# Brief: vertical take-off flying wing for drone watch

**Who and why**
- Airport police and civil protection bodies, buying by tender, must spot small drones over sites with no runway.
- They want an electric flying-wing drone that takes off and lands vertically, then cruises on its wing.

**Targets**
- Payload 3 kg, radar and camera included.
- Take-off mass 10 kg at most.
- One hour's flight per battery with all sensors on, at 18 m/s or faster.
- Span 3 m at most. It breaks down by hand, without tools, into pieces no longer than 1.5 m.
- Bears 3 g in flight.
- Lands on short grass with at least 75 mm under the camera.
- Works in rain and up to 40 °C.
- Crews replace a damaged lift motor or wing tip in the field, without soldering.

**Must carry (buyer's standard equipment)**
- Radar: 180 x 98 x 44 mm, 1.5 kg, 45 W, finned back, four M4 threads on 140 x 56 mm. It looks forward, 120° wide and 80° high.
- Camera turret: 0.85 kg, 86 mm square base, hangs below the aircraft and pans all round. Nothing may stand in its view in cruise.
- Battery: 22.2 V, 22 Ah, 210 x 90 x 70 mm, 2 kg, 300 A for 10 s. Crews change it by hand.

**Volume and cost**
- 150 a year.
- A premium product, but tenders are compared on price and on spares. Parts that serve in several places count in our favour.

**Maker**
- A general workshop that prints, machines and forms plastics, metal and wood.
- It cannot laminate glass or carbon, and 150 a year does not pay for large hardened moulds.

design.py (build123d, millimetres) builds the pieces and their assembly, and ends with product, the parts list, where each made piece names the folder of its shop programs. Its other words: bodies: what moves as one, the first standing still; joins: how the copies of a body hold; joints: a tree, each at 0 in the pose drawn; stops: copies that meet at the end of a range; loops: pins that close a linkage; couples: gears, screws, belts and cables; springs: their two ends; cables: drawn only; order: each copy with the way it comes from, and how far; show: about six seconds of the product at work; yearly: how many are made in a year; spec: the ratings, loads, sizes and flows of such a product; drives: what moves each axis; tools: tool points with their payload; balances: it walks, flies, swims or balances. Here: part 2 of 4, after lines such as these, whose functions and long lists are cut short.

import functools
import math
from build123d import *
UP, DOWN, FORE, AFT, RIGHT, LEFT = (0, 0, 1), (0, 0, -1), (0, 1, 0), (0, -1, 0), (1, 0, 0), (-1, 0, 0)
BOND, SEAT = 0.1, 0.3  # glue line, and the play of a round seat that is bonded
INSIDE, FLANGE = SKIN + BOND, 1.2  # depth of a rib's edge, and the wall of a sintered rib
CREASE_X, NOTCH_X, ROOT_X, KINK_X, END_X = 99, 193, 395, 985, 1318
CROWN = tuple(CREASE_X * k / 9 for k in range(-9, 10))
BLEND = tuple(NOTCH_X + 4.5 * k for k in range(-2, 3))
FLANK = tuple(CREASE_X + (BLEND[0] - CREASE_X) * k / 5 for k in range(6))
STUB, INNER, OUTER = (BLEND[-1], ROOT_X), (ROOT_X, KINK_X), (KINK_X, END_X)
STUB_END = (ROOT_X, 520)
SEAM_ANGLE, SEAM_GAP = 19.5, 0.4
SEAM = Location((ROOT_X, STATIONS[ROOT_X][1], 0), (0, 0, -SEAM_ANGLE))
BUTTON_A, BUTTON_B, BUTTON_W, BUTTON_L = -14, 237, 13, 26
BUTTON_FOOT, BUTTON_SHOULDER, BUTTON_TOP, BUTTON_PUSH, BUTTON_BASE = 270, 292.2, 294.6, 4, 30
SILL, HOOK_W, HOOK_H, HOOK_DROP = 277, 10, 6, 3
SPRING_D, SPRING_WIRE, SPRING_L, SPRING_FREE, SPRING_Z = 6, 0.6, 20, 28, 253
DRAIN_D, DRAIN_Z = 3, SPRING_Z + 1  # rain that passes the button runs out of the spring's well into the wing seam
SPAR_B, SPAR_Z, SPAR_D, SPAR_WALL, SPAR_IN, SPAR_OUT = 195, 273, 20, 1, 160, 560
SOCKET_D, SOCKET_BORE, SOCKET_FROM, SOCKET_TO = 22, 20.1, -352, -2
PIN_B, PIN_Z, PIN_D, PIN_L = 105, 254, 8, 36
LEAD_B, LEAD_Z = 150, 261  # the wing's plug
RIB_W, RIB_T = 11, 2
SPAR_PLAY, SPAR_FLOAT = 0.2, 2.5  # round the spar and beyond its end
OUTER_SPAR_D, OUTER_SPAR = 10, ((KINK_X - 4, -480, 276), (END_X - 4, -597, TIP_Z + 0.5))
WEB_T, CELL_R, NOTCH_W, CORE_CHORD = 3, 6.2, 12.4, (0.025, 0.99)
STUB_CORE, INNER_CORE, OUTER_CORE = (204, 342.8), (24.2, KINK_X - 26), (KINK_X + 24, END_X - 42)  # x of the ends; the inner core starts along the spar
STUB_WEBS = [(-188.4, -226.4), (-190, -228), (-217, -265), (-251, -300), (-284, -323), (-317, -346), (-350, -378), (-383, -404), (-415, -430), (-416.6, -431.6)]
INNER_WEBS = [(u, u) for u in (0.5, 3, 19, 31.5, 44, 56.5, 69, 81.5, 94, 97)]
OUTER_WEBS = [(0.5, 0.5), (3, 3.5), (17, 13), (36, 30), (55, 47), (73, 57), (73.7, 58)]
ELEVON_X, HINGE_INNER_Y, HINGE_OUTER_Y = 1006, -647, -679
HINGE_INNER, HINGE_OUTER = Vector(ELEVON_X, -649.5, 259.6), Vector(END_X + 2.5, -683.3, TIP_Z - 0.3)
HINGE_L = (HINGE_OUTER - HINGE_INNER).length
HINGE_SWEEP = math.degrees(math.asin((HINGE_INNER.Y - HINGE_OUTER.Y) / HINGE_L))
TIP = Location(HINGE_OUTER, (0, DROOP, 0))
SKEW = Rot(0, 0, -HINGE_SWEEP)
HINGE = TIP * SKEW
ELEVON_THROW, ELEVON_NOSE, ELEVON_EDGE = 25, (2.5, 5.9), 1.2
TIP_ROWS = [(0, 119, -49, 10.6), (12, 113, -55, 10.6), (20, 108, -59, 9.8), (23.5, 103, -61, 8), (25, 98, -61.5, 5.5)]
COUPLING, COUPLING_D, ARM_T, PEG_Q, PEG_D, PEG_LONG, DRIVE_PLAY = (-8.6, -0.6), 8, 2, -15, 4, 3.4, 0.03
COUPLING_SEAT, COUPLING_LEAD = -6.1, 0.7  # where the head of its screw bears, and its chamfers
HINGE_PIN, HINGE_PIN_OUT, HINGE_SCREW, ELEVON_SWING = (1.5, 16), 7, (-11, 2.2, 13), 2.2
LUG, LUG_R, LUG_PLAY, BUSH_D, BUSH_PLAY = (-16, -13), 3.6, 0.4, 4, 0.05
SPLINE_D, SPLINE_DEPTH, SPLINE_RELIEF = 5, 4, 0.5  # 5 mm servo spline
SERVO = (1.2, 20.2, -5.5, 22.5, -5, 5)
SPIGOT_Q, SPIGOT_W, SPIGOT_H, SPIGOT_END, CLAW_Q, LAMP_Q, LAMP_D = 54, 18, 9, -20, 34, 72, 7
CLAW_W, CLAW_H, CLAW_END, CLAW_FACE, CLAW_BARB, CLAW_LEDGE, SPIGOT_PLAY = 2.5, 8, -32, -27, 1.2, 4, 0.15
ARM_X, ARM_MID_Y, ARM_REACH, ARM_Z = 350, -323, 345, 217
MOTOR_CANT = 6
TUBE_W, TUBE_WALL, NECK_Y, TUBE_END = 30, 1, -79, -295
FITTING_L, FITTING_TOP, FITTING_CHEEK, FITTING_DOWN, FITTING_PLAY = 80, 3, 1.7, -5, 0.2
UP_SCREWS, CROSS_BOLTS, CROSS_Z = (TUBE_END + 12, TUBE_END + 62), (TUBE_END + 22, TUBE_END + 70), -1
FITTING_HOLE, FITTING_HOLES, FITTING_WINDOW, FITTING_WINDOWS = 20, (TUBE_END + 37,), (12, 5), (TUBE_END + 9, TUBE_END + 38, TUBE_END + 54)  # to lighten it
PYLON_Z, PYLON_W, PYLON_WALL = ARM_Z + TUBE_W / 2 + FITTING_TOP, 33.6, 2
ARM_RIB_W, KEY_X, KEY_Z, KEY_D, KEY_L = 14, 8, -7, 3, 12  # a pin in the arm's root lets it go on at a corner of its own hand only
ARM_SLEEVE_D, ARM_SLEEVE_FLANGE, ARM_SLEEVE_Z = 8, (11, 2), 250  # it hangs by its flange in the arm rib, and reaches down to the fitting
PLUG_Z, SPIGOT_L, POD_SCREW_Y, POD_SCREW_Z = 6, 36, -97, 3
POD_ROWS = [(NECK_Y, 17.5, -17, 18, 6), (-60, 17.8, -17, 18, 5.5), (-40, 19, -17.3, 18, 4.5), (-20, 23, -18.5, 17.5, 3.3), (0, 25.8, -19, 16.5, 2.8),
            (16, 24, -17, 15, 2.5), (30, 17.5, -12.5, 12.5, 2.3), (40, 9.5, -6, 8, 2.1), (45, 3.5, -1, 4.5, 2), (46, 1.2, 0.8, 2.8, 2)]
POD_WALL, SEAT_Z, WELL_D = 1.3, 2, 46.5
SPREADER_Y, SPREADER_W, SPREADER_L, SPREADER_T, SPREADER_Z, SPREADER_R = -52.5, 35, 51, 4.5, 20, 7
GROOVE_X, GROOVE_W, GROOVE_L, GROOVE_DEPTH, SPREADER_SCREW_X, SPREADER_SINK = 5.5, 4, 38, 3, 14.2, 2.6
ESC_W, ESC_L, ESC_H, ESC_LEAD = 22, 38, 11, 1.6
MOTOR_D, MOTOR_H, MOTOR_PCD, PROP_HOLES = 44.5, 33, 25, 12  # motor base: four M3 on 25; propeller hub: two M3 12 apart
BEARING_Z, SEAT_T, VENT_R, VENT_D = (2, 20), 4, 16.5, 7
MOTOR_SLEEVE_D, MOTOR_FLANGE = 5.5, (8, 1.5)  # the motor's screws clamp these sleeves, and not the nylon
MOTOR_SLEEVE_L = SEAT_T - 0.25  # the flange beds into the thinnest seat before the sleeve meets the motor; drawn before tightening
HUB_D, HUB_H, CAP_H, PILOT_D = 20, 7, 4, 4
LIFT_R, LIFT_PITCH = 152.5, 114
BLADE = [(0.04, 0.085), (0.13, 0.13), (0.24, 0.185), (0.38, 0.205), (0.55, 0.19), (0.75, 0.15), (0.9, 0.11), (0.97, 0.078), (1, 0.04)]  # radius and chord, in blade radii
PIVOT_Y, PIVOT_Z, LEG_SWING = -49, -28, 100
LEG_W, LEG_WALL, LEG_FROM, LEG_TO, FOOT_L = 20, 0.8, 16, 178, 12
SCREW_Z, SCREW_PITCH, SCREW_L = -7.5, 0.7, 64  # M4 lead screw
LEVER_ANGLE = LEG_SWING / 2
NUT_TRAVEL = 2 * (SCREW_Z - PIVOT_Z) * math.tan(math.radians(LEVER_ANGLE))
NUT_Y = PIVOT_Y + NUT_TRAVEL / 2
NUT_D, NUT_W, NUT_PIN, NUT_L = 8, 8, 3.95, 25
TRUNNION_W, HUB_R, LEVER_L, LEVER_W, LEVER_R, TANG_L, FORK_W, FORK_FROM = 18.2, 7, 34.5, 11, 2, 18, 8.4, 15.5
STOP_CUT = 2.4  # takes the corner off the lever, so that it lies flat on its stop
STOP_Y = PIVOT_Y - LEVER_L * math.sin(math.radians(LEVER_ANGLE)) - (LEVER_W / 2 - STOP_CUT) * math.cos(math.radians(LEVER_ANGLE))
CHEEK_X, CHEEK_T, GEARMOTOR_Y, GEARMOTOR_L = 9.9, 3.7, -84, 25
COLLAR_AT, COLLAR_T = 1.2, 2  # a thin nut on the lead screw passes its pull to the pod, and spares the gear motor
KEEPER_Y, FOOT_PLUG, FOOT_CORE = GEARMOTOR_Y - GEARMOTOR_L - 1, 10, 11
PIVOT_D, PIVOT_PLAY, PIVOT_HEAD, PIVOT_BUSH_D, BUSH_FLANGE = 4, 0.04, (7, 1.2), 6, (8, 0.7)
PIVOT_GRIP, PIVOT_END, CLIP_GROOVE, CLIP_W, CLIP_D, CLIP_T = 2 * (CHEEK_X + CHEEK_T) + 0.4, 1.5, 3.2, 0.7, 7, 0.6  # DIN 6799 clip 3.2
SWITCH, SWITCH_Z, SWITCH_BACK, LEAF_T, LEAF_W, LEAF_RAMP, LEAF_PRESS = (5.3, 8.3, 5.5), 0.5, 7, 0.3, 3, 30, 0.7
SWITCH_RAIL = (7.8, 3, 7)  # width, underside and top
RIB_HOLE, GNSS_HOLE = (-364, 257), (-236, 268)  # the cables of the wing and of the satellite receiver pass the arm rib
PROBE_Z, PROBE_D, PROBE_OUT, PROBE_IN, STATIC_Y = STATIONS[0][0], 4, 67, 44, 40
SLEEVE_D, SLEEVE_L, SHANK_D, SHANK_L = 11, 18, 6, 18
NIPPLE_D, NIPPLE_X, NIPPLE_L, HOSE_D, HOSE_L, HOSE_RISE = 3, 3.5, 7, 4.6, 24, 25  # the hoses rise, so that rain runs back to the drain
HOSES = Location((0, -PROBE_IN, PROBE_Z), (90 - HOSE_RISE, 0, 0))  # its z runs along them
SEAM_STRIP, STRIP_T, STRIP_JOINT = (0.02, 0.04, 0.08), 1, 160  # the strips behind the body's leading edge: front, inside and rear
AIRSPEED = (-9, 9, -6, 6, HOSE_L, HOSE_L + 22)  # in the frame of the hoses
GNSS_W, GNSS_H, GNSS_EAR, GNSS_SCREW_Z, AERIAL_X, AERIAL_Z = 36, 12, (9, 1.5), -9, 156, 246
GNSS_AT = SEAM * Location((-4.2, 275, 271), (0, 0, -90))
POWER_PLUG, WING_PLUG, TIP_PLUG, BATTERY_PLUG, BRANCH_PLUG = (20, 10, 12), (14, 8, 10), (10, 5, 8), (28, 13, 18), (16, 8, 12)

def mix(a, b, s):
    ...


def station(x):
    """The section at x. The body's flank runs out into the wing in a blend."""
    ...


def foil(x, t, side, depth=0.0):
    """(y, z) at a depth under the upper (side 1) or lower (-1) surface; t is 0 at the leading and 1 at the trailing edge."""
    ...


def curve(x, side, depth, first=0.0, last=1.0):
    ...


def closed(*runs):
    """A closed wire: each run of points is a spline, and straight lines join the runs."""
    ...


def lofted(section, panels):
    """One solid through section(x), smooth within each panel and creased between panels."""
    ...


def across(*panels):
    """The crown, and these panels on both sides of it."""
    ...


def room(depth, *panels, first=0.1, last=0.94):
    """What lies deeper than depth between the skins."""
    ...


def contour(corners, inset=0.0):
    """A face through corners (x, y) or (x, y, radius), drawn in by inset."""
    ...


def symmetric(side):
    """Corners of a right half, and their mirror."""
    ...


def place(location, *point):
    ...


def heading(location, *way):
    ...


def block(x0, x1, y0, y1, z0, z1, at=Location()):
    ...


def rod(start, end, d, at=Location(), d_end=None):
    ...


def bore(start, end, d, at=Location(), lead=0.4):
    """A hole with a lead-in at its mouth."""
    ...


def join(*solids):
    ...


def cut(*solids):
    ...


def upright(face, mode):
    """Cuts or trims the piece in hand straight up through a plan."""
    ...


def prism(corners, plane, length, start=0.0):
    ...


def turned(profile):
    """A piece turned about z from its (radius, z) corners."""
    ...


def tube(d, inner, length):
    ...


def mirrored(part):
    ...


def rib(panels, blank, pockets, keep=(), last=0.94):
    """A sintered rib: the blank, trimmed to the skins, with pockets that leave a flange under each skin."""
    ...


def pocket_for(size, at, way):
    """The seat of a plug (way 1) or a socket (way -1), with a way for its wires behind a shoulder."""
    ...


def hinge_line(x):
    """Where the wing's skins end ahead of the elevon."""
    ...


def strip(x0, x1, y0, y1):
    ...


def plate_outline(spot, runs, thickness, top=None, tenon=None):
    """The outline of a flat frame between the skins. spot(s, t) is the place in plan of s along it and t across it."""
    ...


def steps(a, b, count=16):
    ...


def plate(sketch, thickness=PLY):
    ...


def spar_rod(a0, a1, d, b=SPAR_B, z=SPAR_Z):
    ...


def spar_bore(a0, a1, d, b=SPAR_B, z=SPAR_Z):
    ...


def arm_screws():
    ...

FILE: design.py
def wing_lead(a=0):
    """The frame of the wing's plug."""
    return SEAM * Location((a, LEAD_B, LEAD_Z), (0, 0, -90))


def button_plan(length, width):
    return contour([(sx * width / 2, sy * length / 2, width / 2) for sx, sy in ((1, 1), (-1, 1), (-1, -1), (1, -1))])


def button_prism(length, width, z0, z1):
    return Solid.extrude(SEAM * Pos(BUTTON_A, BUTTON_B, z0) * button_plan(length, width), (0, 0, z1 - z0))


@functools.cache
def make_right_body_rib():
    face, w, h = -SEAM_GAP, WING_PLUG[0] / 2 + 1.5, WING_PLUG[1] / 2 + 1.5
    slot, high, ear = GNSS_W / 2 + 0.2, GNSS_H / 2 + 0.2, GNSS_EAR[0] / 2 + 0.3
    keep = [spar_rod(face, -20, SOCKET_D + 3.4), spar_rod(face, -20, PIN_D + 3.4, PIN_B, PIN_Z),
            block(face, -WING_PLUG[2] - 1.5, LEAD_B - w, LEAD_B + w, LEAD_Z - h, LEAD_Z + h, SEAM),
            button_prism(BUTTON_BASE + 3.4, BUTTON_W + 3.4, BUTTON_FOOT - BUTTON_PUSH - 1.5, 300),
            block(face, -10, BUTTON_B - 7, BUTTON_B + 7, SILL - 5, SILL + 8, SEAM),
            rod((BUTTON_A, BUTTON_B, 230), (BUTTON_A, BUTTON_B, 270), SPRING_D + 4, SEAM),
            block(face, BUTTON_A, BUTTON_B - DRAIN_D, BUTTON_B + DRAIN_D, 230, DRAIN_Z + DRAIN_D, SEAM),
            block(-slot - FLANGE, slot + FLANGE, -14, 3.8, -high - FLANGE, high + FLANGE, GNSS_AT), block(-ear - FLANGE, ear + FLANGE, -7, 3.8, -20, 0, GNSS_AT)]
    with BuildPart() as piece:
        add(rib([STUB, INNER], block(face, face - RIB_W, 0, 320, 200, 320, SEAM), [block(face - FLANGE, -RIB_W - 2, 0, 320, 200, 320, SEAM)], keep))
        join(spar_rod(face, 0, SOCKET_D + 3.4))
        cut(spar_bore(-20, SOCKET_TO, SOCKET_D + SEAT), spar_bore(0, -3, SOCKET_BORE + 0.3), spar_bore(face, -21, PIN_D + 0.2, PIN_B, PIN_Z))
        cut(pocket_for(WING_PLUG, wing_lead(), -1))
        cut(button_prism(BUTTON_BASE + 0.5, BUTTON_W + 0.5, BUTTON_FOOT - BUTTON_PUSH, 310),
            rod((BUTTON_A, BUTTON_B, SPRING_Z), (BUTTON_A, BUTTON_B, 280), SPRING_D + 1, SEAM), spar_rod(0, BUTTON_A, DRAIN_D, BUTTON_B, DRAIN_Z))
        cut(block(1, -30, BUTTON_B - HOOK_W / 2 - 0.3, BUTTON_B + HOOK_W / 2 + 0.3, SILL - HOOK_DROP - 0.2, SILL + HOOK_H + 0.5, SEAM))
        cut(block(-slot, slot, -20, 5, -high, high, GNSS_AT), block(-ear, ear, 0, 5, GNSS_SCREW_Z - 3.3, 0, GNSS_AT),
            rod((0, 1, GNSS_SCREW_Z), (0, -8, GNSS_SCREW_Z), 1.7, GNSS_AT))
    return piece.part


def make_wing_button():
    with BuildPart() as button:
        extrude(button_plan(BUTTON_BASE, BUTTON_W), amount=BUTTON_SHOULDER - BUTTON_FOOT, dir=(0, 0, 1))
        extrude(button_plan(BUTTON_L, BUTTON_W - 0.4), amount=BUTTON_TOP - BUTTON_FOOT, dir=(0, 0, 1))
        fillet(button.edges().group_by(Axis.Z)[-1], 0.6)
        sill = SILL - BUTTON_FOOT
        cut(block(-10, 10, -HOOK_W / 2 - 0.4, HOOK_W / 2 + 0.4, sill, sill + HOOK_H + BUTTON_PUSH + 0.8))
        cut(bore((0, 0, 0), (0, 0, SPRING_Z + SPRING_L - BUTTON_FOOT), SPRING_D + 1))
    return button.part


def make_button_spring():  # drawn as the room that its coils take
    return tube(SPRING_D, SPRING_D - 2 * SPRING_WIRE, SPRING_L)


def arm_frame(side, end):
    return Location((side * ARM_X, ARM_MID_Y + end * ARM_REACH, ARM_Z), (0, 0, 0 if end > 0 else 180))


ARM_PLUG = Pos(0, TUBE_END, PLUG_Z)


@functools.cache
def make_right_pylon():
    half, gap, reach = PYLON_W / 2, ARM_REACH + TUBE_END, ARM_REACH + TUBE_END + FITTING_L
    at, w, h = Pos(ARM_X, ARM_MID_Y, 0), POWER_PLUG[0] / 2 + 1.5, POWER_PLUG[1] / 2 + 1.5

    def hull(wall, top):
        plan = symmetric([(half - wall, wall - reach - 4, 10 - wall), (half - wall, reach + 2, 25 - wall), (0, reach + 22 - wall, 8 - wall)])
        keel = symmetric([(half - wall, ARM_Z - TUBE_W / 2 + wall, 3 - wall), (half - wall, PYLON_Z + 3)])
        return at * prism(plan, Plane.XY, top - wall, PYLON_Z + wall).fuse(prism(keel, Plane.XZ, 2 * (gap - wall), wall - gap))
    keep = [rod((x, y, 230), (x, y, 270), 13) for x, y in arm_screws()] + [block(-w, w, -POWER_PLUG[2] - 1.5, 0, -h, h, arm_frame(1, end) * ARM_PLUG)
                                                                              for end in (1, -1)]
    keep.append(block(-half, half, -reach - 5, 4 - gap, PYLON_Z - 6, 270, at))  # solid where it lies thin over the rear fitting
    wing = lofted(lambda x: closed(curve(x, -1, -BOND, 0.02, 0.99), *([Vector(x, foil(x, t, -1)[0], 320)] for t in (0.99, 0.02))), [STUB])
    with BuildPart() as pylon:
        add(hull(0, 22))
        cut(list(hull(PYLON_WALL, 30).cut(*keep).solids()), wing)
        for end in (1, -1):
            cut(pocket_for(POWER_PLUG, arm_frame(1, end) * ARM_PLUG, -1))
            cut(bore((end * KEY_X, TUBE_END, KEY_Z), (end * KEY_X, TUBE_END - KEY_L, KEY_Z), KEY_D + 0.8, arm_frame(1, end), 0.6))
        cut([rod((x, y, 230), (x, y, 270), ARM_SLEEVE_D + SEAT) for x, y in arm_screws()])
    return pylon.part


def seam_strip(panels):
    """A channel behind the body's leading edge, to which both shells are bonded."""
    front, inside, rear = SEAM_STRIP
    return lofted(lambda x: closed(curve(x, 1, INSIDE, rear, front), curve(x, -1, INSIDE, front, rear), curve(x, -1, INSIDE + STRIP_T, rear, inside),
                                   curve(x, 1, INSIDE + STRIP_T, inside, rear)), panels)


@functools.cache
def make_right_nose_strip():
    with BuildPart() as piece:
        add(seam_strip([FLANK, BLEND, STUB, STUB_END]))
        split(bisect_by=Plane.YZ.offset(STRIP_JOINT + 0.3))
        cut(block(-SEAM_GAP - 0.3, 100, 0, 500, 200, 320, SEAM))
    return piece.part


def make_nose_block():
    keep = [rod((0, -5, PROBE_Z), (0, -38, PROBE_Z), SHANK_D + 4)]
    sides = [block(s * 0.8, s * 12, -60, 0, 200, 300) for s in (1, -1)]
    x0, x1, _, top, _, end = AIRSPEED
    shelf = [tuple(place(HOSES, 0, y, z))[1:] for y, z in ((top, -2), (top, end), (top + 1.5, end), (top + 1.5, -2))]  # the sensor hangs under it
    with BuildPart() as piece:
        add(seam_strip(across(FLANK)))
        add(block(-STRIP_JOINT, STRIP_JOINT, -200, 0, 200, 300), mode=Mode.INTERSECT)
        join(rib([CROWN], block(-8, 8, -38, -8, 200, 300), sides, keep), block(-4.6, 4.6, -20, -3.6, PROBE_Z - 3.6, PROBE_Z + 4.6))
        join(prism([*shelf[:3], shelf[3], (-36, shelf[3][1]), (-36, shelf[0][1])], Plane.YZ, x1 - x0, x0))
        cut(rod((0, 0, PROBE_Z), (0, -SHANK_L, PROBE_Z), SHANK_D + SEAT), bore((0, -38, PROBE_Z), (0, 0, PROBE_Z), PROBE_D + SEAT))
    return piece.part


def make_probe_sleeve():
    r, shank, hole = SLEEVE_D / 2, SHANK_D / 2, (PROBE_D + 0.1) / 2
    return turned([(hole, -SHANK_L), (shank - 0.4, -SHANK_L), (shank, 0.4 - SHANK_L), (shank, 0), (r, 0), (r, 1.5), (shank, SLEEVE_L), (hole, SLEEVE_L)])


def nipples(z0, z1, d=NIPPLE_D):
    return [rod((side * NIPPLE_X, 0, z0), (side * NIPPLE_X, 0, z1), d, HOSES) for side in (1, -1)]


def make_probe():
    """Two tubes, one in the other: the mouth feeds one nipple, and a ring of static holes the other. Holes and nipples are."""
    with BuildPart() as probe:
        join(rod((0, PROBE_OUT, PROBE_Z), (0, 2 - PROBE_IN, PROBE_Z), PROBE_D), block(-6, 6, -38, 2 - PROBE_IN, PROBE_Z - 3, PROBE_Z + 3))
        join(block(-6, 6, -3, 3, -3, 0, HOSES), nipples(0, NIPPLE_L))
        cut(rod((0, PROBE_OUT, PROBE_Z), (0, 2 - PROBE_IN, PROBE_Z), 1.6), nipples(-1, NIPPLE_L, 1.6))
        for way in (RIGHT, UP, LEFT, DOWN):
            cut(rod(Vector(0, STATIC_Y, PROBE_Z) + Vector(way) * 1.3, Vector(0, STATIC_Y, PROBE_Z) + Vector(way) * 3, 0.8))
        cut(rod((0, SLEEVE_L + 4, PROBE_Z), (0, SLEEVE_L + 4, PROBE_Z - 3), 0.5))  # drain
    return probe.part


def make_pitot_hose():  # drawn as it is stretched over probe and nipple
    return tube(HOSE_D, NIPPLE_D - 0.06, HOSE_L)


# ---------------------------------------------------------------- Wing

def make_spar():
    return tube(SPAR_D, SPAR_D - 2 * SPAR_WALL, SPAR_IN + SPAR_OUT)


def make_outer_spar():
    return tube(OUTER_SPAR_D, OUTER_SPAR_D - 2, (Vector(OUTER_SPAR[1]) - Vector(OUTER_SPAR[0])).length)


OUTER_SPAR_AT = Location(Plane(OUTER_SPAR[0], z_dir=Vector(OUTER_SPAR[1]) - Vector(OUTER_SPAR[0])))


def make_locating_pin():
    return tube(PIN_D, PIN_D - 2, PIN_L)


@functools.cache
def make_right_root_rib():
    face, w, h = SEAM_GAP, WING_PLUG[0] / 2 + 1.5, WING_PLUG[1] / 2 + 1.5
    keep = [spar_rod(face, 24, SPAR_D + 3.4), spar_rod(face, PIN_L / 2 + 1.5, PIN_D + 3.4, PIN_B, PIN_Z),
            block(face, WING_PLUG[2] + 1.5, LEAD_B - w, LEAD_B + w, LEAD_Z - h, LEAD_Z + h, SEAM),
            block(face, RIB_W, BUTTON_B - 6, BUTTON_B + 6, SILL - 3, 300, SEAM)]
    behind, low = BUTTON_A - BUTTON_W / 2 - 0.3, SILL + 0.1
    hook = [(4, low), (behind, low), (behind, low - HOOK_DROP), (behind - 1.2, low - HOOK_DROP), (behind - 8, low + 1.5), (behind - 8, low + HOOK_H),
            (4, low + HOOK_H)]
    with BuildPart() as piece:
        add(rib([INNER], block(face, face + RIB_W, 0, 320, 200, 320, SEAM), [block(face + FLANGE, RIB_W + 2, 0, 320, 200, 320, SEAM)], keep))
        join(spar_rod(0, face, SPAR_D + 3.4), SEAM * prism(hook, Plane.XZ, HOOK_W, -BUTTON_B - HOOK_W / 2))
        cut(spar_bore(0, 25, SPAR_D + SEAT), spar_bore(face, PIN_L / 2, PIN_D + SEAT, PIN_B, PIN_Z), pocket_for(WING_PLUG, wing_lead(), 1))
    return piece.part


def chord_line(panel, per_cent, ends):
    """A line in plan that lies so many per cent of the chord back at each end of a panel, from one x to another."""
    a, b = (Vector(x, mix(station(x)[0], station(x)[2], u / 100)) for x, u in zip(panel, per_cent))
    return [mix(a, b, (x - a.X) / (b.X - a.X)) for x in ends]


def inner_line(per_cent):
    """Such a line, from the boss of the root rib to that of the kink rib."""
    a, b = chord_line(INNER, per_cent, (ROOT_X, INNER_CORE[1]))
    start, end = (place(SEAM.inverse(), *p).X for p in (a, b))
    return [mix(a, b, (INNER_CORE[0] - start) / (end - start)), b]


def at_x(a, b, x):
    return mix(Vector(a), Vector(b), (x - Vector(a).X) / (Vector(b).X - Vector(a).X))


def spar_line(ends):
    return [at_x(place(SEAM, 0, SPAR_B, SPAR_Z), place(SEAM, SPAR_OUT, SPAR_B, SPAR_Z), x) for x in ends]


KINK_LEAD = (KINK_X, -543, 268)
INNER_LEAD = [p + (0, 0, z) for p, z in zip(inner_line((53, 50)), (LEAD_Z, KINK_LEAD[2]))]
OUTER_LEAD = [at_x(KINK_LEAD, place(HINGE, -40, SPIGOT_Q, 0), x) for x in OUTER_CORE]
STUB_LEADS = [[Vector(x, (a + b) / 2, RIB_HOLE[1]) for x, a, b in zip(STUB_CORE, *STUB_WEBS[k:k + 2])] for k in (3, 4, 5)]
GNSS_LEAD = [Vector(x, y, z) for x, y, z in zip(STUB_CORE, (-203, -240), (256, 266))]
# panel, lines, bays, and what passes through the cross ribs: its line, the width of its notch, and the depth of that under the line
CORES = {"stub": (STUB, [[Vector(x, y) for x, y in zip(STUB_CORE, ys)] for ys in STUB_WEBS], 1,
                  [(spar_line(STUB_CORE), SOCKET_D + 4.6, SOCKET_D / 2 + 2.3), (GNSS_LEAD, NOTCH_W, 3), *((line, 16, 10) for line in STUB_LEADS)]),
         "inner": (INNER, [inner_line(web) for web in INNER_WEBS], 3,
                   [(spar_line((place(SEAM, INNER_CORE[0], SPAR_B, 0).X, INNER_CORE[1])), SPAR_D + 1, SPAR_D / 2 + 0.5), (INNER_LEAD, NOTCH_W, 2)]),
         "outer": (OUTER, [chord_line(OUTER, web, OUTER_CORE) for web in OUTER_WEBS], 2,
                   [([at_x(*OUTER_SPAR, x) for x in OUTER_CORE], NOTCH_W, OUTER_SPAR_D / 2 + 1.5), (OUTER_LEAD, NOTCH_W, 2.5)])}


def core_plan(name):
    """The outline of a core, its cells, and its notches as (place of the floor, width)."""
    _, lines, bays, runs = CORES[name]

    def crossings(a, b):
        rim = (b - a).normalized() * (WEB_T * 2 / 3)
        return [mix(a + rim, b - rim, k / bays) for k in range(bays + 1)]
    grid = [crossings(*web) for web in lines[1:-1]]
    cells = [contour([(p.X, p.Y, CELL_R) for p in (front[k], front[k + 1], rear[k + 1], rear[k])], WEB_T / 2)
             for front, rear in zip(grid, grid[1:]) for k in range(bays)]
    notches = [(Location(p - (0, 0, depth), (0, 0, math.degrees(math.atan2((b - a).Y, (b - a).X)))), width)
               for (a, b), width, depth in runs for p in crossings(a, b)]
    return contour([(p.X, p.Y) for p in (*lines[0], *lines[-1][::-1])]), cells, notches


@functools.cache
def core(name):
    outline, cells, notches = core_plan(name)
    with BuildPart() as piece:
        add(room(INSIDE, CORES[name][0], first=CORE_CHORD[0], last=CORE_CHORD[1]))
        upright(outline, Mode.INTERSECT)
        upright(Sketch(cells), Mode.SUBTRACT)
        cut([block(-NOTCH_W, NOTCH_W, -width / 2, width / 2, 0, 60, at) for at, width in notches])
    return piece.part


def make_right_stub_core():
    return core("stub")


def make_right_inner_core():
    return core("inner")


def make_right_outer_core():
    return core("outer")


ELEVON_ROOT, HINGE_MOUTH = 1.2 - HINGE_L, -1.2 - HINGE_L  # along the hinge: the elevon's root, and the face of the kink rib


def hinge_rod(s0, s1, d, q=0):
    return rod((s0, q, 0), (s1, q, 0), d, HINGE)


@functools.cache
def make_right_kink_rib():
    x0, x1 = KINK_X - 6, KINK_X + 6
    keep = [spar_rod(SPAR_OUT - 26, SPAR_OUT + SPAR_FLOAT + 2, SPAR_D + 3.4), rod((0, 0, -2), (0, 0, 26), OUTER_SPAR_D + 3.4, OUTER_SPAR_AT),
            block(x0, x1, place(SEAM, SPAR_OUT, SPAR_B, 0).Y, OUTER_SPAR[0][1], 200, 320)]  # solid from spar to spar
    sides = [block(x0 - 1, KINK_X - 1.5, -620, -400, 200, 320), block(KINK_X + 0.5, x1 + 1, -620, -400, 200, 320)]
    blank = prism([(x0, -400), (x1, -400), (x1, -620), (ELEVON_X - 1.2, -636), (ELEVON_X - 1.2, -700), (x0, -700)], Plane.XY, 120, 200)
    with BuildPart() as piece:
        add(rib([INNER, OUTER], blank, sides, keep, last=0.985))
        cut(spar_bore(SPAR_OUT - 26, SPAR_OUT + SPAR_FLOAT, SPAR_D + SPAR_PLAY), bore((0, 0, 26), (0, 0, 0), OUTER_SPAR_D + SEAT, OUTER_SPAR_AT))
        cut(rod(Vector(KINK_LEAD) - (10, 0, 0), Vector(KINK_LEAD) + (10, 0, 0), 12))
        cut(bore((HINGE_MOUTH, 0, 0), (HINGE_MOUTH - HINGE_PIN_OUT, 0, 0), HINGE_PIN[0] + 0.2, HINGE))
    return piece.part


HINGE_WEB_FROM, HINGE_WEB_TO = ELEVON_X - 0.8, END_X - 14.2
HINGE_WEB = Location((0, hinge_line(0) + 4.5, 0), (0, 0, math.degrees(math.atan2(HINGE_OUTER_Y - HINGE_INNER_Y, END_X - ELEVON_X)))) * Location(Plane.XZ)


def make_hinge_web():
    stretch = 1 / heading(HINGE_WEB, 1, 0, 0).X
    return plate(plate_outline(lambda s, t: tuple(place(HINGE_WEB, s, 0, t))[:2], [steps(HINGE_WEB_FROM * stretch, HINGE_WEB_TO * stretch, 4)], RIB_T), RIB_T)


TIP_LEAD = SKEW * Location((SPIGOT_END, SPIGOT_Q, 0), (0, 0, -90))


@functools.cache
def make_right_tip_rib():
    x0, w, h = END_X - 10, SPIGOT_W / 2 + SPIGOT_PLAY, SPIGOT_H / 2 + SPIGOT_PLAY
    spar_l = (Vector(OUTER_SPAR[1]) - Vector(OUTER_SPAR[0])).length
    keep = [rod((0, 0, spar_l - 20), (0, 0, spar_l + 8), OUTER_SPAR_D + 3.4, OUTER_SPAR_AT),
            block(SPIGOT_END - TIP_PLUG[2] - 1.5, 0, SPIGOT_Q - w - 1.5, SPIGOT_Q + w + 1.5, -h - 1.3, h + 1.3, HINGE),
            block(CLAW_FACE + 0.3, 0, CLAW_Q - 3.5, SPIGOT_Q, -CLAW_H / 2 - 1.5, CLAW_H / 2 + 1.5, HINGE)]
    rim = Solid.extrude(Face(closed(curve(END_X, 1, 0), curve(END_X, -1, 0)[::-1])).moved(Pos(BOND, 0, 0)), (6, 0, 0))
    blank = prism([(END_X + 0.4, HINGE_OUTER_Y + 3.4), (END_X + 0.4, -500), (x0, -500), (x0, HINGE_OUTER_Y + 14), (HINGE_WEB_TO + 0.2, HINGE_OUTER_Y + 14),
                   (HINGE_WEB_TO + 0.2, HINGE_OUTER_Y + 4.4)], Plane.XY, 60, 200)
    mouth = lambda s, grow: (Plane.YZ.offset(s) * strip(SPIGOT_Q - w - grow, SPIGOT_Q + w + grow, -h - grow, h + grow)).wire()
    slot = [(5, CLAW_Q - CLAW_BARB - 0.6), (CLAW_FACE + CLAW_LEDGE + 4, CLAW_Q - CLAW_BARB - 0.6), (CLAW_FACE + CLAW_LEDGE, CLAW_Q - 0.1), (CLAW_END, CLAW_Q - 0.1),
            (CLAW_END, CLAW_Q + CLAW_W + CLAW_BARB + 0.6), (5, CLAW_Q + CLAW_W + CLAW_BARB + 0.6)]
    with BuildPart() as piece:
        add(rib([(KINK_X, END_X + 0.6)], blank, [block(x0 - 1, END_X - 1, -660, -500, 200, 260)], keep))
        join(rim.cut(block(-0.2, 20, -200, 200, -30, 30, TIP), block(END_X - 5, END_X + 20, -800, HINGE_OUTER_Y + 3.4, 200, 260)))
        join(hinge_rod(*LUG, 2 * LUG_R), block(*LUG, 0, 11, 0.2 - LUG_R, LUG_R - 0.2, HINGE))
        cut(block(-0.2, 20, -200, 200, -30, 30, TIP), hinge_rod(LUG[1] + 1, LUG[0] - 1, BUSH_D))
        cut(bore((0, 0, spar_l - 20), (0, 0, spar_l + SPAR_FLOAT), OUTER_SPAR_D + SPAR_PLAY, OUTER_SPAR_AT))
        cut(block(SPIGOT_END, 5, SPIGOT_Q - w, SPIGOT_Q + w, -h, h, HINGE), HINGE * Solid.make_loft([mouth(-8.5, 0), mouth(-4, 1.1)]), pocket_for(TIP_PLUG, TIP * TIP_LEAD, -1))
        # The tip's claw passes freely until the spigot is half home, then rides over a ledge and catches behind it.
        cut(HINGE * prism(slot, Plane.XY, CLAW_H + 0.6, -CLAW_H / 2 - 0.3))
    return piece.part


def elevon_section(x, inset=0.0):
    """The elevon's section at x in the tip's frame: a round nose about the hinge, and two flats that run to the trailing edge."""
    inner = place(TIP.inverse(), *HINGE_INNER)
    s = 1 - x / inner.X
    y, r = mix(inner.Y, 0, s), mix(*ELEVON_NOSE, s) - inset
    edge = mix(station(ELEVON_X)[2], station(HINGE_OUTER.X)[2], s) - HINGE_OUTER.Y
    tail, half = (mix(y, edge, 0.72 * s + 0.1), 0.45) if inset else (edge, ELEVON_EDGE / 2)
    lean = math.atan2(r - half, y - tail)
    top, bottom = (Vector(x, y - r * math.sin(lean), k * r * math.cos(lean)) for k in (1, -1))
    return Wire([Edge.make_three_point_arc(top, (x, y + r, 0), bottom),
                 *Wire.make_polygon([bottom, (x, tail, -half), (x, tail, half), top], close=False).edges()])


def coupling_plan(grow=0.0):
    """The coupling's arm, from hub to peg."""
    with BuildSketch(mode=Mode.PRIVATE) as plan:
        Circle(COUPLING_D / 2 + grow)
        with Locations((PEG_Q / 2, 0)):
            SlotCenterToCenter(-PEG_Q, PEG_D + 1 + 2 * grow)
        fillet(plan.vertices().filter_by(lambda v: -COUPLING_D < v.X < 0), 3.5)
    return plan.sketch.face()


def make_elevon():
    root, floor = place(TIP.inverse(), *HINGE_INNER).X + 1.2, COUPLING[0] - 0.4
    face, (seat, d, length) = COUPLING[1] - ARM_T - 0.2, HINGE_SCREW
    along = lambda s0, s1, d, q=0, lead=0: bore((s0, q, 0), (s1, q, 0), d, SKEW, lead) if lead else rod((s0, q, 0), (s1, q, 0), d, SKEW)
    with BuildPart() as elevon:
        add(Solid.make_loft([elevon_section(root), elevon_section(-0.9)], ruled=True))
        cut(Solid.make_loft([elevon_section(root + 40, 0.9), elevon_section(seat - length - 2, 0.9)], ruled=True))
        cut(block(LUG[0] - LUG_PLAY, LUG[1] + LUG_PLAY, -LUG_R - 0.6, 10, -10, 10, SKEW))
        cut(SKEW * Solid.extrude(Plane.YZ.offset(face) * coupling_plan(0.5), (6, 0, 0)))
        cut(along(face, floor, COUPLING_D, lead=0.3), along(face, floor, PEG_D, PEG_Q, 0.5))
        cut(rod((floor, 0, 0), (floor - 1.2, 0, 0), COUPLING_D, SKEW, COUPLING_D / 2), along(floor, seat, 2.1 * d), along(seat, LUG[1], d + 0.1), along(LUG[0], seat - length - 0.5, 1.7))
        cut(along(ELEVON_ROOT - 1, ELEVON_ROOT + HINGE_PIN[1] - HINGE_PIN_OUT, HINGE_PIN[0] + 0.1))
        cut(rod((-32, -24, 0), (1, -24, 0), 4))  # lets the powder out
    return elevon.part


def spline_plan(d):
    """A 12-tooth serration."""
    return [((d / 2 - 0.35 * (k % 2)) * math.cos(k * math.pi / 12), (d / 2 - 0.35 * (k % 2)) * math.sin(k * math.pi / 12)) for k in range(24)]


def coupling_pins():
    """Hub and peg. The peg is shorter along the arm than its hole, so that only the drive is tight."""
    with BuildSketch(mode=Mode.PRIVATE) as pins:
        Circle((COUPLING_D - DRIVE_PLAY) / 2)
        with Locations((PEG_Q, 0)):
            SlotOverall(PEG_D - DRIVE_PLAY, PEG_LONG, rotation=90)
    return pins.sketch


def make_coupling():
    """Drawn with the servo's side down."""
    length, seat = COUPLING[1] - COUPLING[0], COUPLING[1] - COUPLING_SEAT
    with BuildPart() as coupling:
        extrude(coupling_plan(), amount=ARM_T, dir=(0, 0, 1))
        extrude(coupling_pins(), amount=length, dir=(0, 0, 1))
        chamfer(coupling.edges().group_by(Axis.Z)[-1], COUPLING_LEAD)
        cut(rod((0, 0, 0), (0, 0, SPLINE_DEPTH + SPLINE_RELIEF), SPLINE_D - 0.72), prism(spline_plan(SPLINE_D), Plane.XY, SPLINE_DEPTH))
        cut(rod((0, 0, 0), (0, 0, length), 2.2), rod((0, 0, seat), (0, 0, length), 4))
    return coupling.part


def flanged_bush(shaft, seat, length, flange):
    """Its flange lies against what turns, so that it can't creep out. The bore closes a little as it is pressed in."""
    r, hole, rim = seat / 2 + 0.04, shaft / 2 + 0.05, flange[0] / 2
    return turned([(hole, -length), (r - 0.3, -length), (r, 0.3 - length), (r, 0), (rim, 0), (rim, flange[1]), (hole, flange[1])])

def make_hinge_bush():
    """The hinge screw clamps it between the cheeks of the elevon's notch."""
    return tube(BUSH_D - BUSH_PLAY, HINGE_SCREW[1] + 0.05, LUG[1] - LUG[0] + 2 * LUG_PLAY)


def make_tip():
    """One tip fits either wing: it is symmetrical about its middle plane."""
    def section(x, lead, trail, half):
        at = lambda t, side: Vector(x, mix(lead, trail, t * t), side * (0.5 + (half - 0.5) * t * (1 - t * t) * (2.45 + 0.6 * t ** 4)))
        return closed([at(k / 16, 1) for k in range(17)], [at(k / 16, -1) for k in range(16, -1, -1)])
    w, h = SPIGOT_W / 2, SPIGOT_H / 2
    root, back = -CLAW_Q * math.tan(math.radians(HINGE_SWEEP)), CLAW_Q + CLAW_W
    claw = [(0, CLAW_Q - 1.4), (root, CLAW_Q - 1.4), (root - 1.4, CLAW_Q, 3), (CLAW_FACE, CLAW_Q), (CLAW_FACE, CLAW_Q - CLAW_BARB), (CLAW_FACE - 0.8, CLAW_Q - CLAW_BARB),
            (CLAW_END, CLAW_Q + 0.6), (CLAW_END, back), (root - 1.8, back, 3), (root - 0.4, back + 1.4), (0, back + 1.4)]
    with BuildPart() as tip:
        add(Solid.make_loft([section(*row) for row in TIP_ROWS]))
        spigot = prism([(SPIGOT_Q + y, z, 1.6) for y, z in ((-w, -h), (w, -h), (w, h), (-w, h))], Plane.YZ, -SPIGOT_END, SPIGOT_END)
        join(SKEW * spigot.chamfer(1, None, spigot.faces().sort_by(Axis.X)[0].edges()), SKEW * prism(claw, Plane.XY, CLAW_H, -CLAW_H / 2))
        cut(block(-4, SERVO[1], SERVO[2] - BOND, SERVO[3] + BOND, SERVO[4] - BOND, SERVO[5] + BOND, SKEW))
        cut(prism([(2, 20), (18.5, 20), (18.5, 90, 6), (2, 102, 3)], Plane.XY, 9, -4.5),
            prism([(2, 23), (18, 23), (18, 84, 4), (2, 90, 3)], Plane.XY, 13, -6.5), prism([(2, -8), (17, -8), (17, -28, 3), (2, -28, 3)], Plane.XY, 6, -3),
            rod((-1, -24, 0), (3, -24, 0), 4))
        cut(pocket_for(TIP_PLUG, TIP_LEAD, 1), block(-10, 2, SPIGOT_Q - w + 1.5, SPIGOT_Q + w - 1.5, 1.5 - h, h - 1.5, SKEW))
        cut(rod((10, LAMP_Q, 0), (30, LAMP_Q, 0), LAMP_D + SEAT))
    return tip.part


def make_servo():
    with BuildPart() as case:
        add(block(*SERVO))
        fillet(case.edges().filter_by(Axis.X), 1)
        cut(rod((0, 0, 0), (9, 0, 0), SPLINE_D + 1.1))
    return case.part


def make_servo_output():
    end = COUPLING[1] - SPLINE_DEPTH + 0.3
    with BuildPart() as output:
        join(rod((COUPLING[1], 0, 0), (9, 0, 0), SPLINE_D + 1), prism(spline_plan(SPLINE_D - 0.02), Plane.YZ, COUPLING[1] - end, end))
        cut(rod((end, 0, 0), (end + 6, 0, 0), 2))
    return output.part


def make_status_light():
    return turned([(0, 0), (LAMP_D / 2, 0), (LAMP_D / 2, 9, 1.5), (0, 9)])


# ---------------------------------------------------------------- Arm

def make_arm_tube():
    with BuildPart() as arm:
        with BuildSketch(Plane.XZ.offset(-NECK_Y)):
            RectangleRounded(TUBE_W, TUBE_W, 1.5)
            RectangleRounded(TUBE_W - 2 * TUBE_WALL, TUBE_W - 2 * TUBE_WALL, 0.5, mode=Mode.SUBTRACT)
        extrude(amount=NECK_Y - TUBE_END)
        cut([rod((-20, y, CROSS_Z), (20, y, CROSS_Z), 3.2) for y in CROSS_BOLTS], rod((-20, POD_SCREW_Y, POD_SCREW_Z), (20, POD_SCREW_Y, POD_SCREW_Z), 3.2))
    return arm.part


FITTING_IN = (TUBE_W + FITTING_PLAY) / 2
FITTING_OUT = FITTING_IN + FITTING_CHEEK
FITTING_SECTION = symmetric([(FITTING_OUT, TUBE_W / 2 + FITTING_TOP, 0.8), (FITTING_OUT, FITTING_DOWN, 0.5), (FITTING_IN, FITTING_DOWN, 0.5),
                             (FITTING_IN, TUBE_W / 2, 0.8)])


def make_root_fitting():
    with BuildPart() as fitting:
        with BuildSketch(Plane.XZ.offset(-TUBE_END - FITTING_L)):
            add(contour(FITTING_SECTION))
        extrude(amount=FITTING_L)
        cut([rod((-20, y, CROSS_Z), (20, y, CROSS_Z), 3.2) for y in CROSS_BOLTS])
        with Locations([Location((0, y, TUBE_W / 2), (180, 0, 0)) for y in UP_SCREWS]):
            CounterSinkHole(2.25, 4.5, FITTING_TOP + 1, counter_sink_angle=90)
        cut([rod((0, y, 10), (0, y, 20), FITTING_HOLE) for y in FITTING_HOLES], [rod((-20, y, FITTING_WINDOW[1]), (20, y, FITTING_WINDOW[1]), FITTING_WINDOW[0]) for y in FITTING_WINDOWS])
    return fitting.part


def spigot(y0, y1):
    """A plug that slides into the arm's tube, with a lead-in at y1."""
    half = TUBE_W / 2 - TUBE_WALL - 0.12
    with BuildPart(mode=Mode.PRIVATE) as piece:
        join(prism([(x * half, z * half, 1.2) for x, z in ((1, 1), (-1, 1), (-1, -1), (1, -1))], Plane.XZ, abs(y1 - y0), -max(y0, y1)))
        chamfer(piece.faces().sort_by(Axis.Y)[-(y1 > y0)].edges(), 0.6)
    return piece.part


def make_root_cap():
    """It holds the arm's plug, the key pin in the hole of the arm's hand, and two sleeves that keep the bolts from crushing the tube."""
    half = TUBE_W / 2 - TUBE_WALL - BOND
    with BuildPart() as cap:
        join(spigot(TUBE_END, TUBE_END + POWER_PLUG[2] + 2))
        cut(pocket_for(POWER_PLUG, ARM_PLUG, 1), block(-12.4, 12.4, TUBE_END + 1.5, TUBE_END + 20, -12.4, -0.6))
        join([block(side * 11.9, side * 13.2, TUBE_END + 10, CROSS_BOLTS[1], CROSS_Z - 2.5, CROSS_Z + 2.5) for side in (1, -1)])
        for x in (KEY_X, -KEY_X):
            join(rod((x, TUBE_END + 1, KEY_Z), (x, TUBE_END + KEY_L / 2 + 1.5, KEY_Z), KEY_D + 3.4))
            cut(bore((x, TUBE_END, KEY_Z), (x, TUBE_END + KEY_L / 2, KEY_Z), KEY_D + 0.1, lead=0.3))
        for y in CROSS_BOLTS:
            join(rod((-half, y, CROSS_Z), (half, y, CROSS_Z), 6.8))
            cut(rod((-20, y, CROSS_Z), (20, y, CROSS_Z), 3.5))
    return cap.part


def pod_body(wall=0.0):
    def section(y, half, z0, z1, n):
        turns, inset = [k * math.tau / 32 for k in range(32)], min(wall, half / 2)
        scale = [(abs(math.cos(t)) ** n + abs(math.sin(t)) ** n) ** (-1 / n) for t in turns]
        points = [Vector((half - inset) * k * math.cos(t), y, (z0 + z1) / 2 + ((z1 - z0) / 2 - inset) * k * math.sin(t)) for t, k in zip(turns, scale)]
        return Wire([Edge.make_spline(points[24:] + points[:24], periodic=True, parameters=list(range(33)))])
    return Solid.make_loft([section(*row) for row in POD_ROWS])


def motor_frame(hand):
    return Location((0, 0, SEAT_Z), (0, hand * MOTOR_CANT, 0))


def motor_holes():
    return [(MOTOR_PCD / 2 * math.cos(math.radians(45 + 90 * k)), MOTOR_PCD / 2 * math.sin(math.radians(45 + 90 * k))) for k in range(4)]


def motor_vents():
    """Between the screws. The motor's leads take the fourth place."""
    return [(VENT_R, 0), (0, VENT_R), (-VENT_R, 0)]


def make_motor_sleeve():
    r, (rim, t) = MOTOR_SLEEVE_D / 2, MOTOR_FLANGE
    return turned([(1.6, -MOTOR_SLEEVE_L), (r - 0.3, -MOTOR_SLEEVE_L), (r, 0.3 - MOTOR_SLEEVE_L), (r, 0), (rim / 2, 0), (rim / 2, t), (1.6, t)])


def spreader_plan(grow=0.0):
    w, length = SPREADER_W / 2 + grow, SPREADER_L / 2 + grow
    return symmetric([(w, -length, SPREADER_R), (w, length, SPREADER_R)])


SWITCH_AT = [Location((0, y - way * SWITCH_BACK, SWITCH_Z), (0, 0, 90 - 90 * way)) for y, way in ((NUT_Y, 1), (NUT_Y - NUT_TRAVEL, -1))]


@functools.cache
def make_anticlockwise_pod():
    seat, esc_z, outside = motor_frame(1), SPREADER_Z - ESC_H, CHEEK_X + CHEEK_T
    deck = Pos(0, SPREADER_Y) * prism(spreader_plan(0.2), Plane.XY, SPREADER_Z - 12.5, 12.5)
    lug = [(PIVOT_Y - 12, -14), (PIVOT_Y - 6, PIVOT_Z - 7.5, 6.5), (PIVOT_Y + 6, PIVOT_Z - 7.5, 6.5), (PIVOT_Y + 14, -14)]
    ribs = [block(-outside, outside, -90, -22, -30, 30), block(-30, 30, -90, STOP_Y + 1, -30, 30), block(-30, 30, -90, -25, 13, 30),
            rod((0, 0, -SEAT_T), (0, 0, 30), WELL_D + 2.2, seat), block(-30, 30, POD_ROWS[-3][0], 50, -30, 30)]
    with BuildPart() as pod:
        join(pod_body(), deck, spigot(NECK_Y, NECK_Y - SPIGOT_L), [prism(lug, Plane.YZ, CHEEK_T, x) for x in (CHEEK_X, -outside)])
        cut(list(pod_body(POD_WALL).cut(*ribs).solids()))
        # The motor's well, its screws, and holes for the driver, which also drain the pod
        cut(rod((0, 0, 0), (0, 0, 40), WELL_D, seat), rod((0, 0, -5), (0, 0, 1), 11, seat))
        for x, y in motor_holes():
            cut(rod((x, y, 1), (x, y, -5), MOTOR_SLEEVE_D + 0.2, seat), rod((x, y, -SEAT_T), (x, y, -40), MOTOR_FLANGE[0] + 0.5, seat))
        cut([rod((x, y, 1), (x, y, -5), VENT_D, seat) for x, y in motor_vents()])
        # The trunnion's slot, whose rear wall stops the lowered leg, and the guides of the nut
        cut(block(-CHEEK_X, CHEEK_X, STOP_Y - 0.05, -20.5, -40, esc_z + 4), block(-CHEEK_X, CHEEK_X, -30, -15, -40, -3))
        cut(block(-NUT_L / 2 - 0.2, NUT_L / 2 + 0.2, NUT_Y - NUT_TRAVEL - NUT_PIN / 2 - 0.8, -15, SCREW_Z - 2.1, SCREW_Z + 2.1),
            block(-NUT_L / 2 - 0.4, NUT_L / 2 + 0.4, -22, -13.5, -40, SCREW_Z + 4.5))
        cut(block(-NUT_L / 2 - 0.4, NUT_L / 2 + 0.4, -22, -11, -40, SCREW_Z))  # the nut's way in opens into the two nearest driver holes
        cut(block(-FORK_W / 2, FORK_W / 2, STOP_Y - 0.8, STOP_Y + 1, SCREW_Z - 4.6, SCREW_Z + 4.6))
        for side in (1, -1):
            cut(bore((side * CHEEK_X, PIVOT_Y, PIVOT_Z), (side * outside, PIVOT_Y, PIVOT_Z), PIVOT_BUSH_D, lead=0.3))
        # The rail of the end switches, from the stop to the motor's seat. Their leads run along a groove in it into the spigot.
        low, high = SWITCH_RAIL[1:]
        join(prism([(STOP_Y - 1, low), (STOP_Y - 1, high), (-28, high), (-21, 1.2), (-19, 1.2), (-19, -1), (-22, -1), (-26, low)], Plane.YZ, SWITCH_RAIL[0], -SWITCH_RAIL[0] / 2))
        for at in SWITCH_AT:
            cut(block(-SWITCH[0] / 2 - BOND, SWITCH[0] / 2 + BOND, -SWITCH[1] / 2 - BOND, SWITCH[1] / 2 + BOND, -1, SWITCH[2], at))
        cut(block(-1.3, 1.3, NECK_Y - 4, NUT_Y - SWITCH_BACK, low + 1, esc_z + 1))
        # The controller's bay. The phases are soldered to its tabs on the bench, and go in with it and the motor through the open slot.
        cut(block(-5.5, 5.5, SPREADER_Y, -18, esc_z, 30))
        cut(block(-ESC_W / 2 - 0.2, ESC_W / 2 + 0.2, SPREADER_Y - ESC_L / 2 - 0.2, SPREADER_Y + ESC_L / 2 + 0.2, esc_z, 30))
        cut([rod((side * SPREADER_SCREW_X, SPREADER_Y, SPREADER_Z), (side * SPREADER_SCREW_X, SPREADER_Y, 13.6), 1.7) for side in (1, -1)])
        # The spigot is hollow, with a cradle for the gear motor and two bosses.
        end = NECK_Y - SPIGOT_L
        cradle = [block(-7.4, 7.4, end + 1, NECK_Y, -20, SCREW_Z + 6.4), rod((0, KEEPER_Y, SCREW_Z), (0, KEEPER_Y, 3.8), 5),
                  *(rod((side * 3.6, POD_SCREW_Y, POD_SCREW_Z), (side * 15, POD_SCREW_Y, POD_SCREW_Z), 7) for side in (1, -1))]
        cut(block(-12.4, 12.4, end - 1, NECK_Y - 2.5, -12.4, 12.4).cut(*cradle), block(-CHEEK_X, CHEEK_X, NECK_Y - 4, STOP_Y + 2, 8, 12.4))
        cut(block(-6.1, 6.1, end - 1, GEARMOTOR_Y + 0.2, SCREW_Z - 5.1, SCREW_Z + 5.1), rod((0, GEARMOTOR_Y, SCREW_Z), (0, STOP_Y + 1, SCREW_Z), 4.6))
        cut(rod((0, GEARMOTOR_Y, SCREW_Z), (0, GEARMOTOR_Y + COLLAR_AT + COLLAR_T + 0.1, SCREW_Z), 9))
        cut(rod((0, KEEPER_Y, -20), (0, KEEPER_Y, 2.5), 2.2),
            [rod((side * 15, POD_SCREW_Y, POD_SCREW_Z), (side * 4.7, POD_SCREW_Y, POD_SCREW_Z), 2.3) for side in (1, -1)])
    return pod.part


def make_clockwise_pod():
    return mirrored(make_anticlockwise_pod())


def make_heat_spreader():
    with BuildPart() as spreader:
        extrude(contour(spreader_plan()), amount=SPREADER_T, dir=(0, 0, 1))
        with BuildSketch(Plane.XY.offset(SPREADER_T)):
            with Locations((GROOVE_X, 0), (-GROOVE_X, 0)):
                SlotOverall(GROOVE_L, GROOVE_W, rotation=90)
        extrude(amount=-GROOVE_DEPTH, mode=Mode.SUBTRACT)
        with Locations([(side * SPREADER_SCREW_X, 0, SPREADER_T) for side in (1, -1)]):
            CounterBoreHole(1.2, 2.25, SPREADER_SINK)
    return spreader.part


def make_speed_controller():
    with BuildPart() as controller:
        Box(ESC_W, ESC_L, ESC_H, align=(Align.CENTER, Align.CENTER, Align.MIN))
        fillet(controller.edges().filter_by(Axis.Z), 1.5)
    return controller.part


def stator():
    """The fixed half of an outrunner: base, bearing tower and 18 wound teeth."""
    with BuildPart() as piece:
        add(turned([(2.4, 6), (4.5, 6), (4.5, 0), (20, 0), (20, 6), (7, 6), (7, 24), (4.5, 24), (4.5, 20), (2.4, 20)]))
        with BuildSketch(Plane.XY.offset(10)):
            Circle(20)
            Circle(7, mode=Mode.SUBTRACT)
            with PolarLocations(17, 18):
                Rectangle(8, 1.4, mode=Mode.SUBTRACT)
        extrude(amount=14)
        cut([rod((x, y, 0), (x, y, 5.5), 3) for x, y in motor_holes()])
    return piece.part


def bell(top):
    """The turning half: shaft, and a bell with the magnets and six cooling holes."""
    r = MOTOR_D / 2
    with BuildPart() as piece:
        add(turned([(0, 0.6), (2.9, 0.6), (2.9, 1.95), (2, 1.95), (2, 24.05), (2.9, 24.05), (2.9, 26), (20.3, 26), (20.3, 7), (r, 7), (r, 27, 1.5),
                    (HUB_D / 2 + 2, 31), (HUB_D / 2, 31), *top]))
        with Locations((0, 0, 30)), PolarLocations(15.5, 6):
            Cylinder(3, 10, mode=Mode.SUBTRACT)
    return piece.part


def make_lift_stator():
    return stator()


def make_lift_rotor():
    with BuildPart() as rotor:
        add(bell([(HUB_D / 2, MOTOR_H), (PILOT_D / 2 - 0.02, MOTOR_H), (PILOT_D / 2 - 0.02, MOTOR_H + HUB_H + 2), (0, MOTOR_H + HUB_H + 2)]))
        cut([rod((0, side * PROP_HOLES / 2, MOTOR_H), (0, side * PROP_HOLES / 2, MOTOR_H - 6.5), 3) for side in (1, -1)])
    return rotor.part


def make_motor_bearing():  # 4 x 9 x 4
    return turned([(2.02, 0), (2.8, 0), (2.8, 0.3), (3.7, 0.3), (3.7, 0), (4.5, 0), (4.5, 4), (3.7, 4), (3.7, 3.7), (2.8, 3.7), (2.8, 4), (2.02, 4)])


def propeller(radius, pitch, hand, hub_h, hole, slim=1.0):
    def section(along, chord):
        r, c = along * radius, chord * radius * (slim if along > 0.1 else 1)
        twist, thick = min(math.atan2(pitch, math.tau * r), math.asin(min(1, (hub_h - 3.4 + r / 5) / c)),
                           math.radians(36)) * (r > 9), mix(3.6, 0.9, along ** 0.6)

        def at(t, side):
            u, v = c * (0.42 - t * t), 0.12 * c * t * t * (1 - t * t) + side * (0.2 + 1.3 * (thick - 0.4) * t * (1 - t * t))
            return Vector(r, hand * (u * math.cos(twist) - v * math.sin(twist)), hub_h / 2 + u * math.sin(twist) + v * math.cos(twist))
        return closed([at(k / 8, 1) for k in range(9)], [at(k / 8, -1) for k in range(8, -1, -1)])
    with BuildPart() as piece:
        Cylinder(HUB_D / 2, hub_h, align=(Align.CENTER, Align.CENTER, Align.MIN))
        with PolarLocations(0, 2):
            add(Solid.make_loft([section(*row) for row in BLADE]))
        cut(rod((0, 0, 0), (0, 0, hub_h), hole))
    return piece.part


def lift_propeller(hand):
    with BuildPart() as piece:
        add(propeller(LIFT_R, LIFT_PITCH, hand, HUB_H, PILOT_D))
        cut([rod((0, side * PROP_HOLES / 2, 0), (0, side * PROP_HOLES / 2, HUB_H), 3.2) for side in (1, -1)])
    return piece.part


def make_anticlockwise_propeller():
    return lift_propeller(1)


def make_clockwise_propeller():
    return lift_propeller(-1)


def make_propeller_cap():
    with BuildPart() as cap:
        add(turned([(PILOT_D / 2 + 0.05, 0), (HUB_D / 2, 0), (HUB_D / 2, CAP_H - 1), (HUB_D / 2 - 1, CAP_H), (PILOT_D / 2 + 0.05, CAP_H)]))
        with Locations([(0, side * PROP_HOLES / 2, CAP_H) for side in (1, -1)]):
            Hole(1.6)
    return cap.part


# ---------------------------------------------------------------- Leg

def lever_point(along, across=0.0):
    """(y, z) from the pivot, on the trunnion's lever with the leg folded."""
    a = math.radians(LEVER_ANGLE)
    return along * math.sin(a) + across * math.cos(a), along * math.cos(a) - across * math.sin(a)


TANG = LEG_W / 2 - LEG_WALL - 0.08
NUT_REACH = (SCREW_Z - PIVOT_Z, math.hypot(NUT_TRAVEL / 2, SCREW_Z - PIVOT_Z))
TRUNNION_OUTLINE = [(-LEG_FROM - TANG_L, -TANG, 1.5), (-LEG_FROM, -TANG), (-8, -HUB_R, 10), (HUB_R, -HUB_R, 3.5), (*lever_point(4.5, LEVER_W / 2), 3.5),
                    (*lever_point(LEVER_L, LEVER_W / 2), LEVER_R), lever_point(LEVER_L, 2.02), (*lever_point(NUT_REACH[0] - 2.3, 2.02), 2.02),
                    (*lever_point(NUT_REACH[0] - 2.3, -2.02), 2.02), lever_point(LEVER_L, -2.02),
                    lever_point(LEVER_L, STOP_CUT - LEVER_W / 2), lever_point(LEVER_L - STOP_CUT / math.tan(math.radians(LEVER_ANGLE)), -LEVER_W / 2),
                    (*lever_point(4.5, -LEVER_W / 2), 5), (-8, HUB_R, 10), (-LEG_FROM, TANG), (-LEG_FROM - TANG_L, TANG, 1.5)]
TRUNNION_WINDOW = [(-LEG_FROM - TANG_L + 1.8, -TANG + 1.8, 3.2), (-LEG_FROM, -TANG + 1.8, 10), (-6, -4.6, 3.2), (-6, 4.6, 3.2), (-LEG_FROM, TANG - 1.8, 10),
                   (-LEG_FROM - TANG_L + 1.8, TANG - 1.8, 3.2)]
TRUNNION_AT = Pos(0, PIVOT_Y, PIVOT_Z) * Location(Plane.YZ)


def make_trunnion():
    """Drawn flat: x runs along the arm, y up, z along the pivot."""
    with BuildPart() as trunnion:
        with BuildSketch():
            add(contour(TRUNNION_OUTLINE))
            add(contour(TRUNNION_WINDOW), mode=Mode.SUBTRACT)
            Circle(PIVOT_D / 2, mode=Mode.SUBTRACT)
        extrude(amount=TRUNNION_W / 2, both=True)
        cut(block(FORK_FROM, LEVER_L + 1, -10, 10, -FORK_W / 2, FORK_W / 2, Rot(0, 0, 90 - LEVER_ANGLE)))
    return trunnion.part


def make_slide_nut():
    pin, r = NUT_PIN / 2, NUT_D / 2
    half = [(pin - 0.3, NUT_L / 2), (pin, NUT_L / 2 - 0.3), (pin, NUT_W / 2), (r, NUT_W / 2)]
    with BuildPart() as nut:
        add(turned([(0, NUT_L / 2), *half, *((x, -z) for x, z in half[::-1]), (0, -NUT_L / 2)]))
        cut(rod((-10, 0, 0), (10, 0, 0), 4))
    return nut.part


def make_pivot_bush():
    return flanged_bush(PIVOT_D, PIVOT_BUSH_D, CHEEK_T, BUSH_FLANGE)


def make_pivot_pin():
    """It slides in by hand, and a clip keeps it."""
    r, (head, t), groove = (PIVOT_D - PIVOT_PLAY) / 2, PIVOT_HEAD, PIVOT_GRIP + CLIP_W
    end = -groove - PIVOT_END
    return turned([(0, end), (r - 0.5, end), (r, end + 0.5), (r, -groove), (CLIP_GROOVE / 2, -groove), (CLIP_GROOVE / 2, -PIVOT_GRIP),
                   (r, -PIVOT_GRIP), (r, 0), (head / 2, 0), (head / 2, t), (0, t)])


def make_end_switch():
    with BuildPart() as switch:
        Box(*SWITCH, align=(Align.CENTER, Align.CENTER, Align.MIN))
    return switch.part


def make_switch_leaf():
    """It is drawn free. At the end of its way the nut runs under the ramp and lifts it."""
    heel, ramp = -SWITCH[1] / 2, math.radians(LEAF_RAMP)
    touch = Vector(SWITCH_BACK + NUT_D / 2 * math.sin(ramp), SCREW_Z + NUT_D / 2 * math.cos(ramp) - LEAF_PRESS - SWITCH_Z)
    under = [(heel, -LEAF_T), (heel + 2, -LEAF_T), *((touch.X + run, touch.Y - run * math.tan(ramp)) for run in (-5.5, 0.5))]
    with BuildPart() as leaf:
        join(prism([*under, *((y, z + LEAF_T) for y, z in under[::-1])], Plane.YZ, LEAF_W, -LEAF_W / 2))
    return leaf.part


def make_gear_motor():  # N20 size
    with BuildPart() as motor:
        with BuildSketch(Plane.XZ):
            Rectangle(12, 10)
        extrude(amount=9)
        with BuildSketch(Plane.XZ):
            Circle(6)
            Rectangle(12, 10, mode=Mode.INTERSECT)
        extrude(amount=GEARMOTOR_L)
        cut(rod((0, 1, 0), (0, -6, 0), 3.06))
    return motor.part


def make_lead_screw():
    return turned([(0, -6), (1.5, -6), (1.5, 1), (2, 1), (2, SCREW_L - 0.5), (1.5, SCREW_L), (0, SCREW_L)])


def make_leg():
    with BuildPart() as leg:
        with BuildSketch(Plane.XZ.offset(LEG_FROM)):
            RectangleRounded(LEG_W, LEG_W, 1)
            Rectangle(LEG_W - 2 * LEG_WALL, LEG_W - 2 * LEG_WALL, mode=Mode.SUBTRACT)
        extrude(amount=LEG_TO - LEG_FROM)
    return leg.part


def make_foot():
    with BuildPart() as foot:
        with BuildSketch():
            RectangleRounded(LEG_W, LEG_W, 3)
        extrude(amount=-FOOT_L, taper=2)
        fillet(foot.edges().group_by(Axis.Z)[0], 2.4)
        with BuildSketch():
            RectangleRounded(LEG_W - 2 * LEG_WALL, LEG_W - 2 * LEG_WALL, 2)
        extrude(amount=FOOT_PLUG, taper=0.6)
        with BuildSketch(Plane.XY.offset(FOOT_PLUG)):
            RectangleRounded(FOOT_CORE + 1, FOOT_CORE + 1, 3)
        extrude(amount=-FOOT_PLUG - FOOT_L + 5, taper=2, mode=Mode.SUBTRACT)
    return foot.part
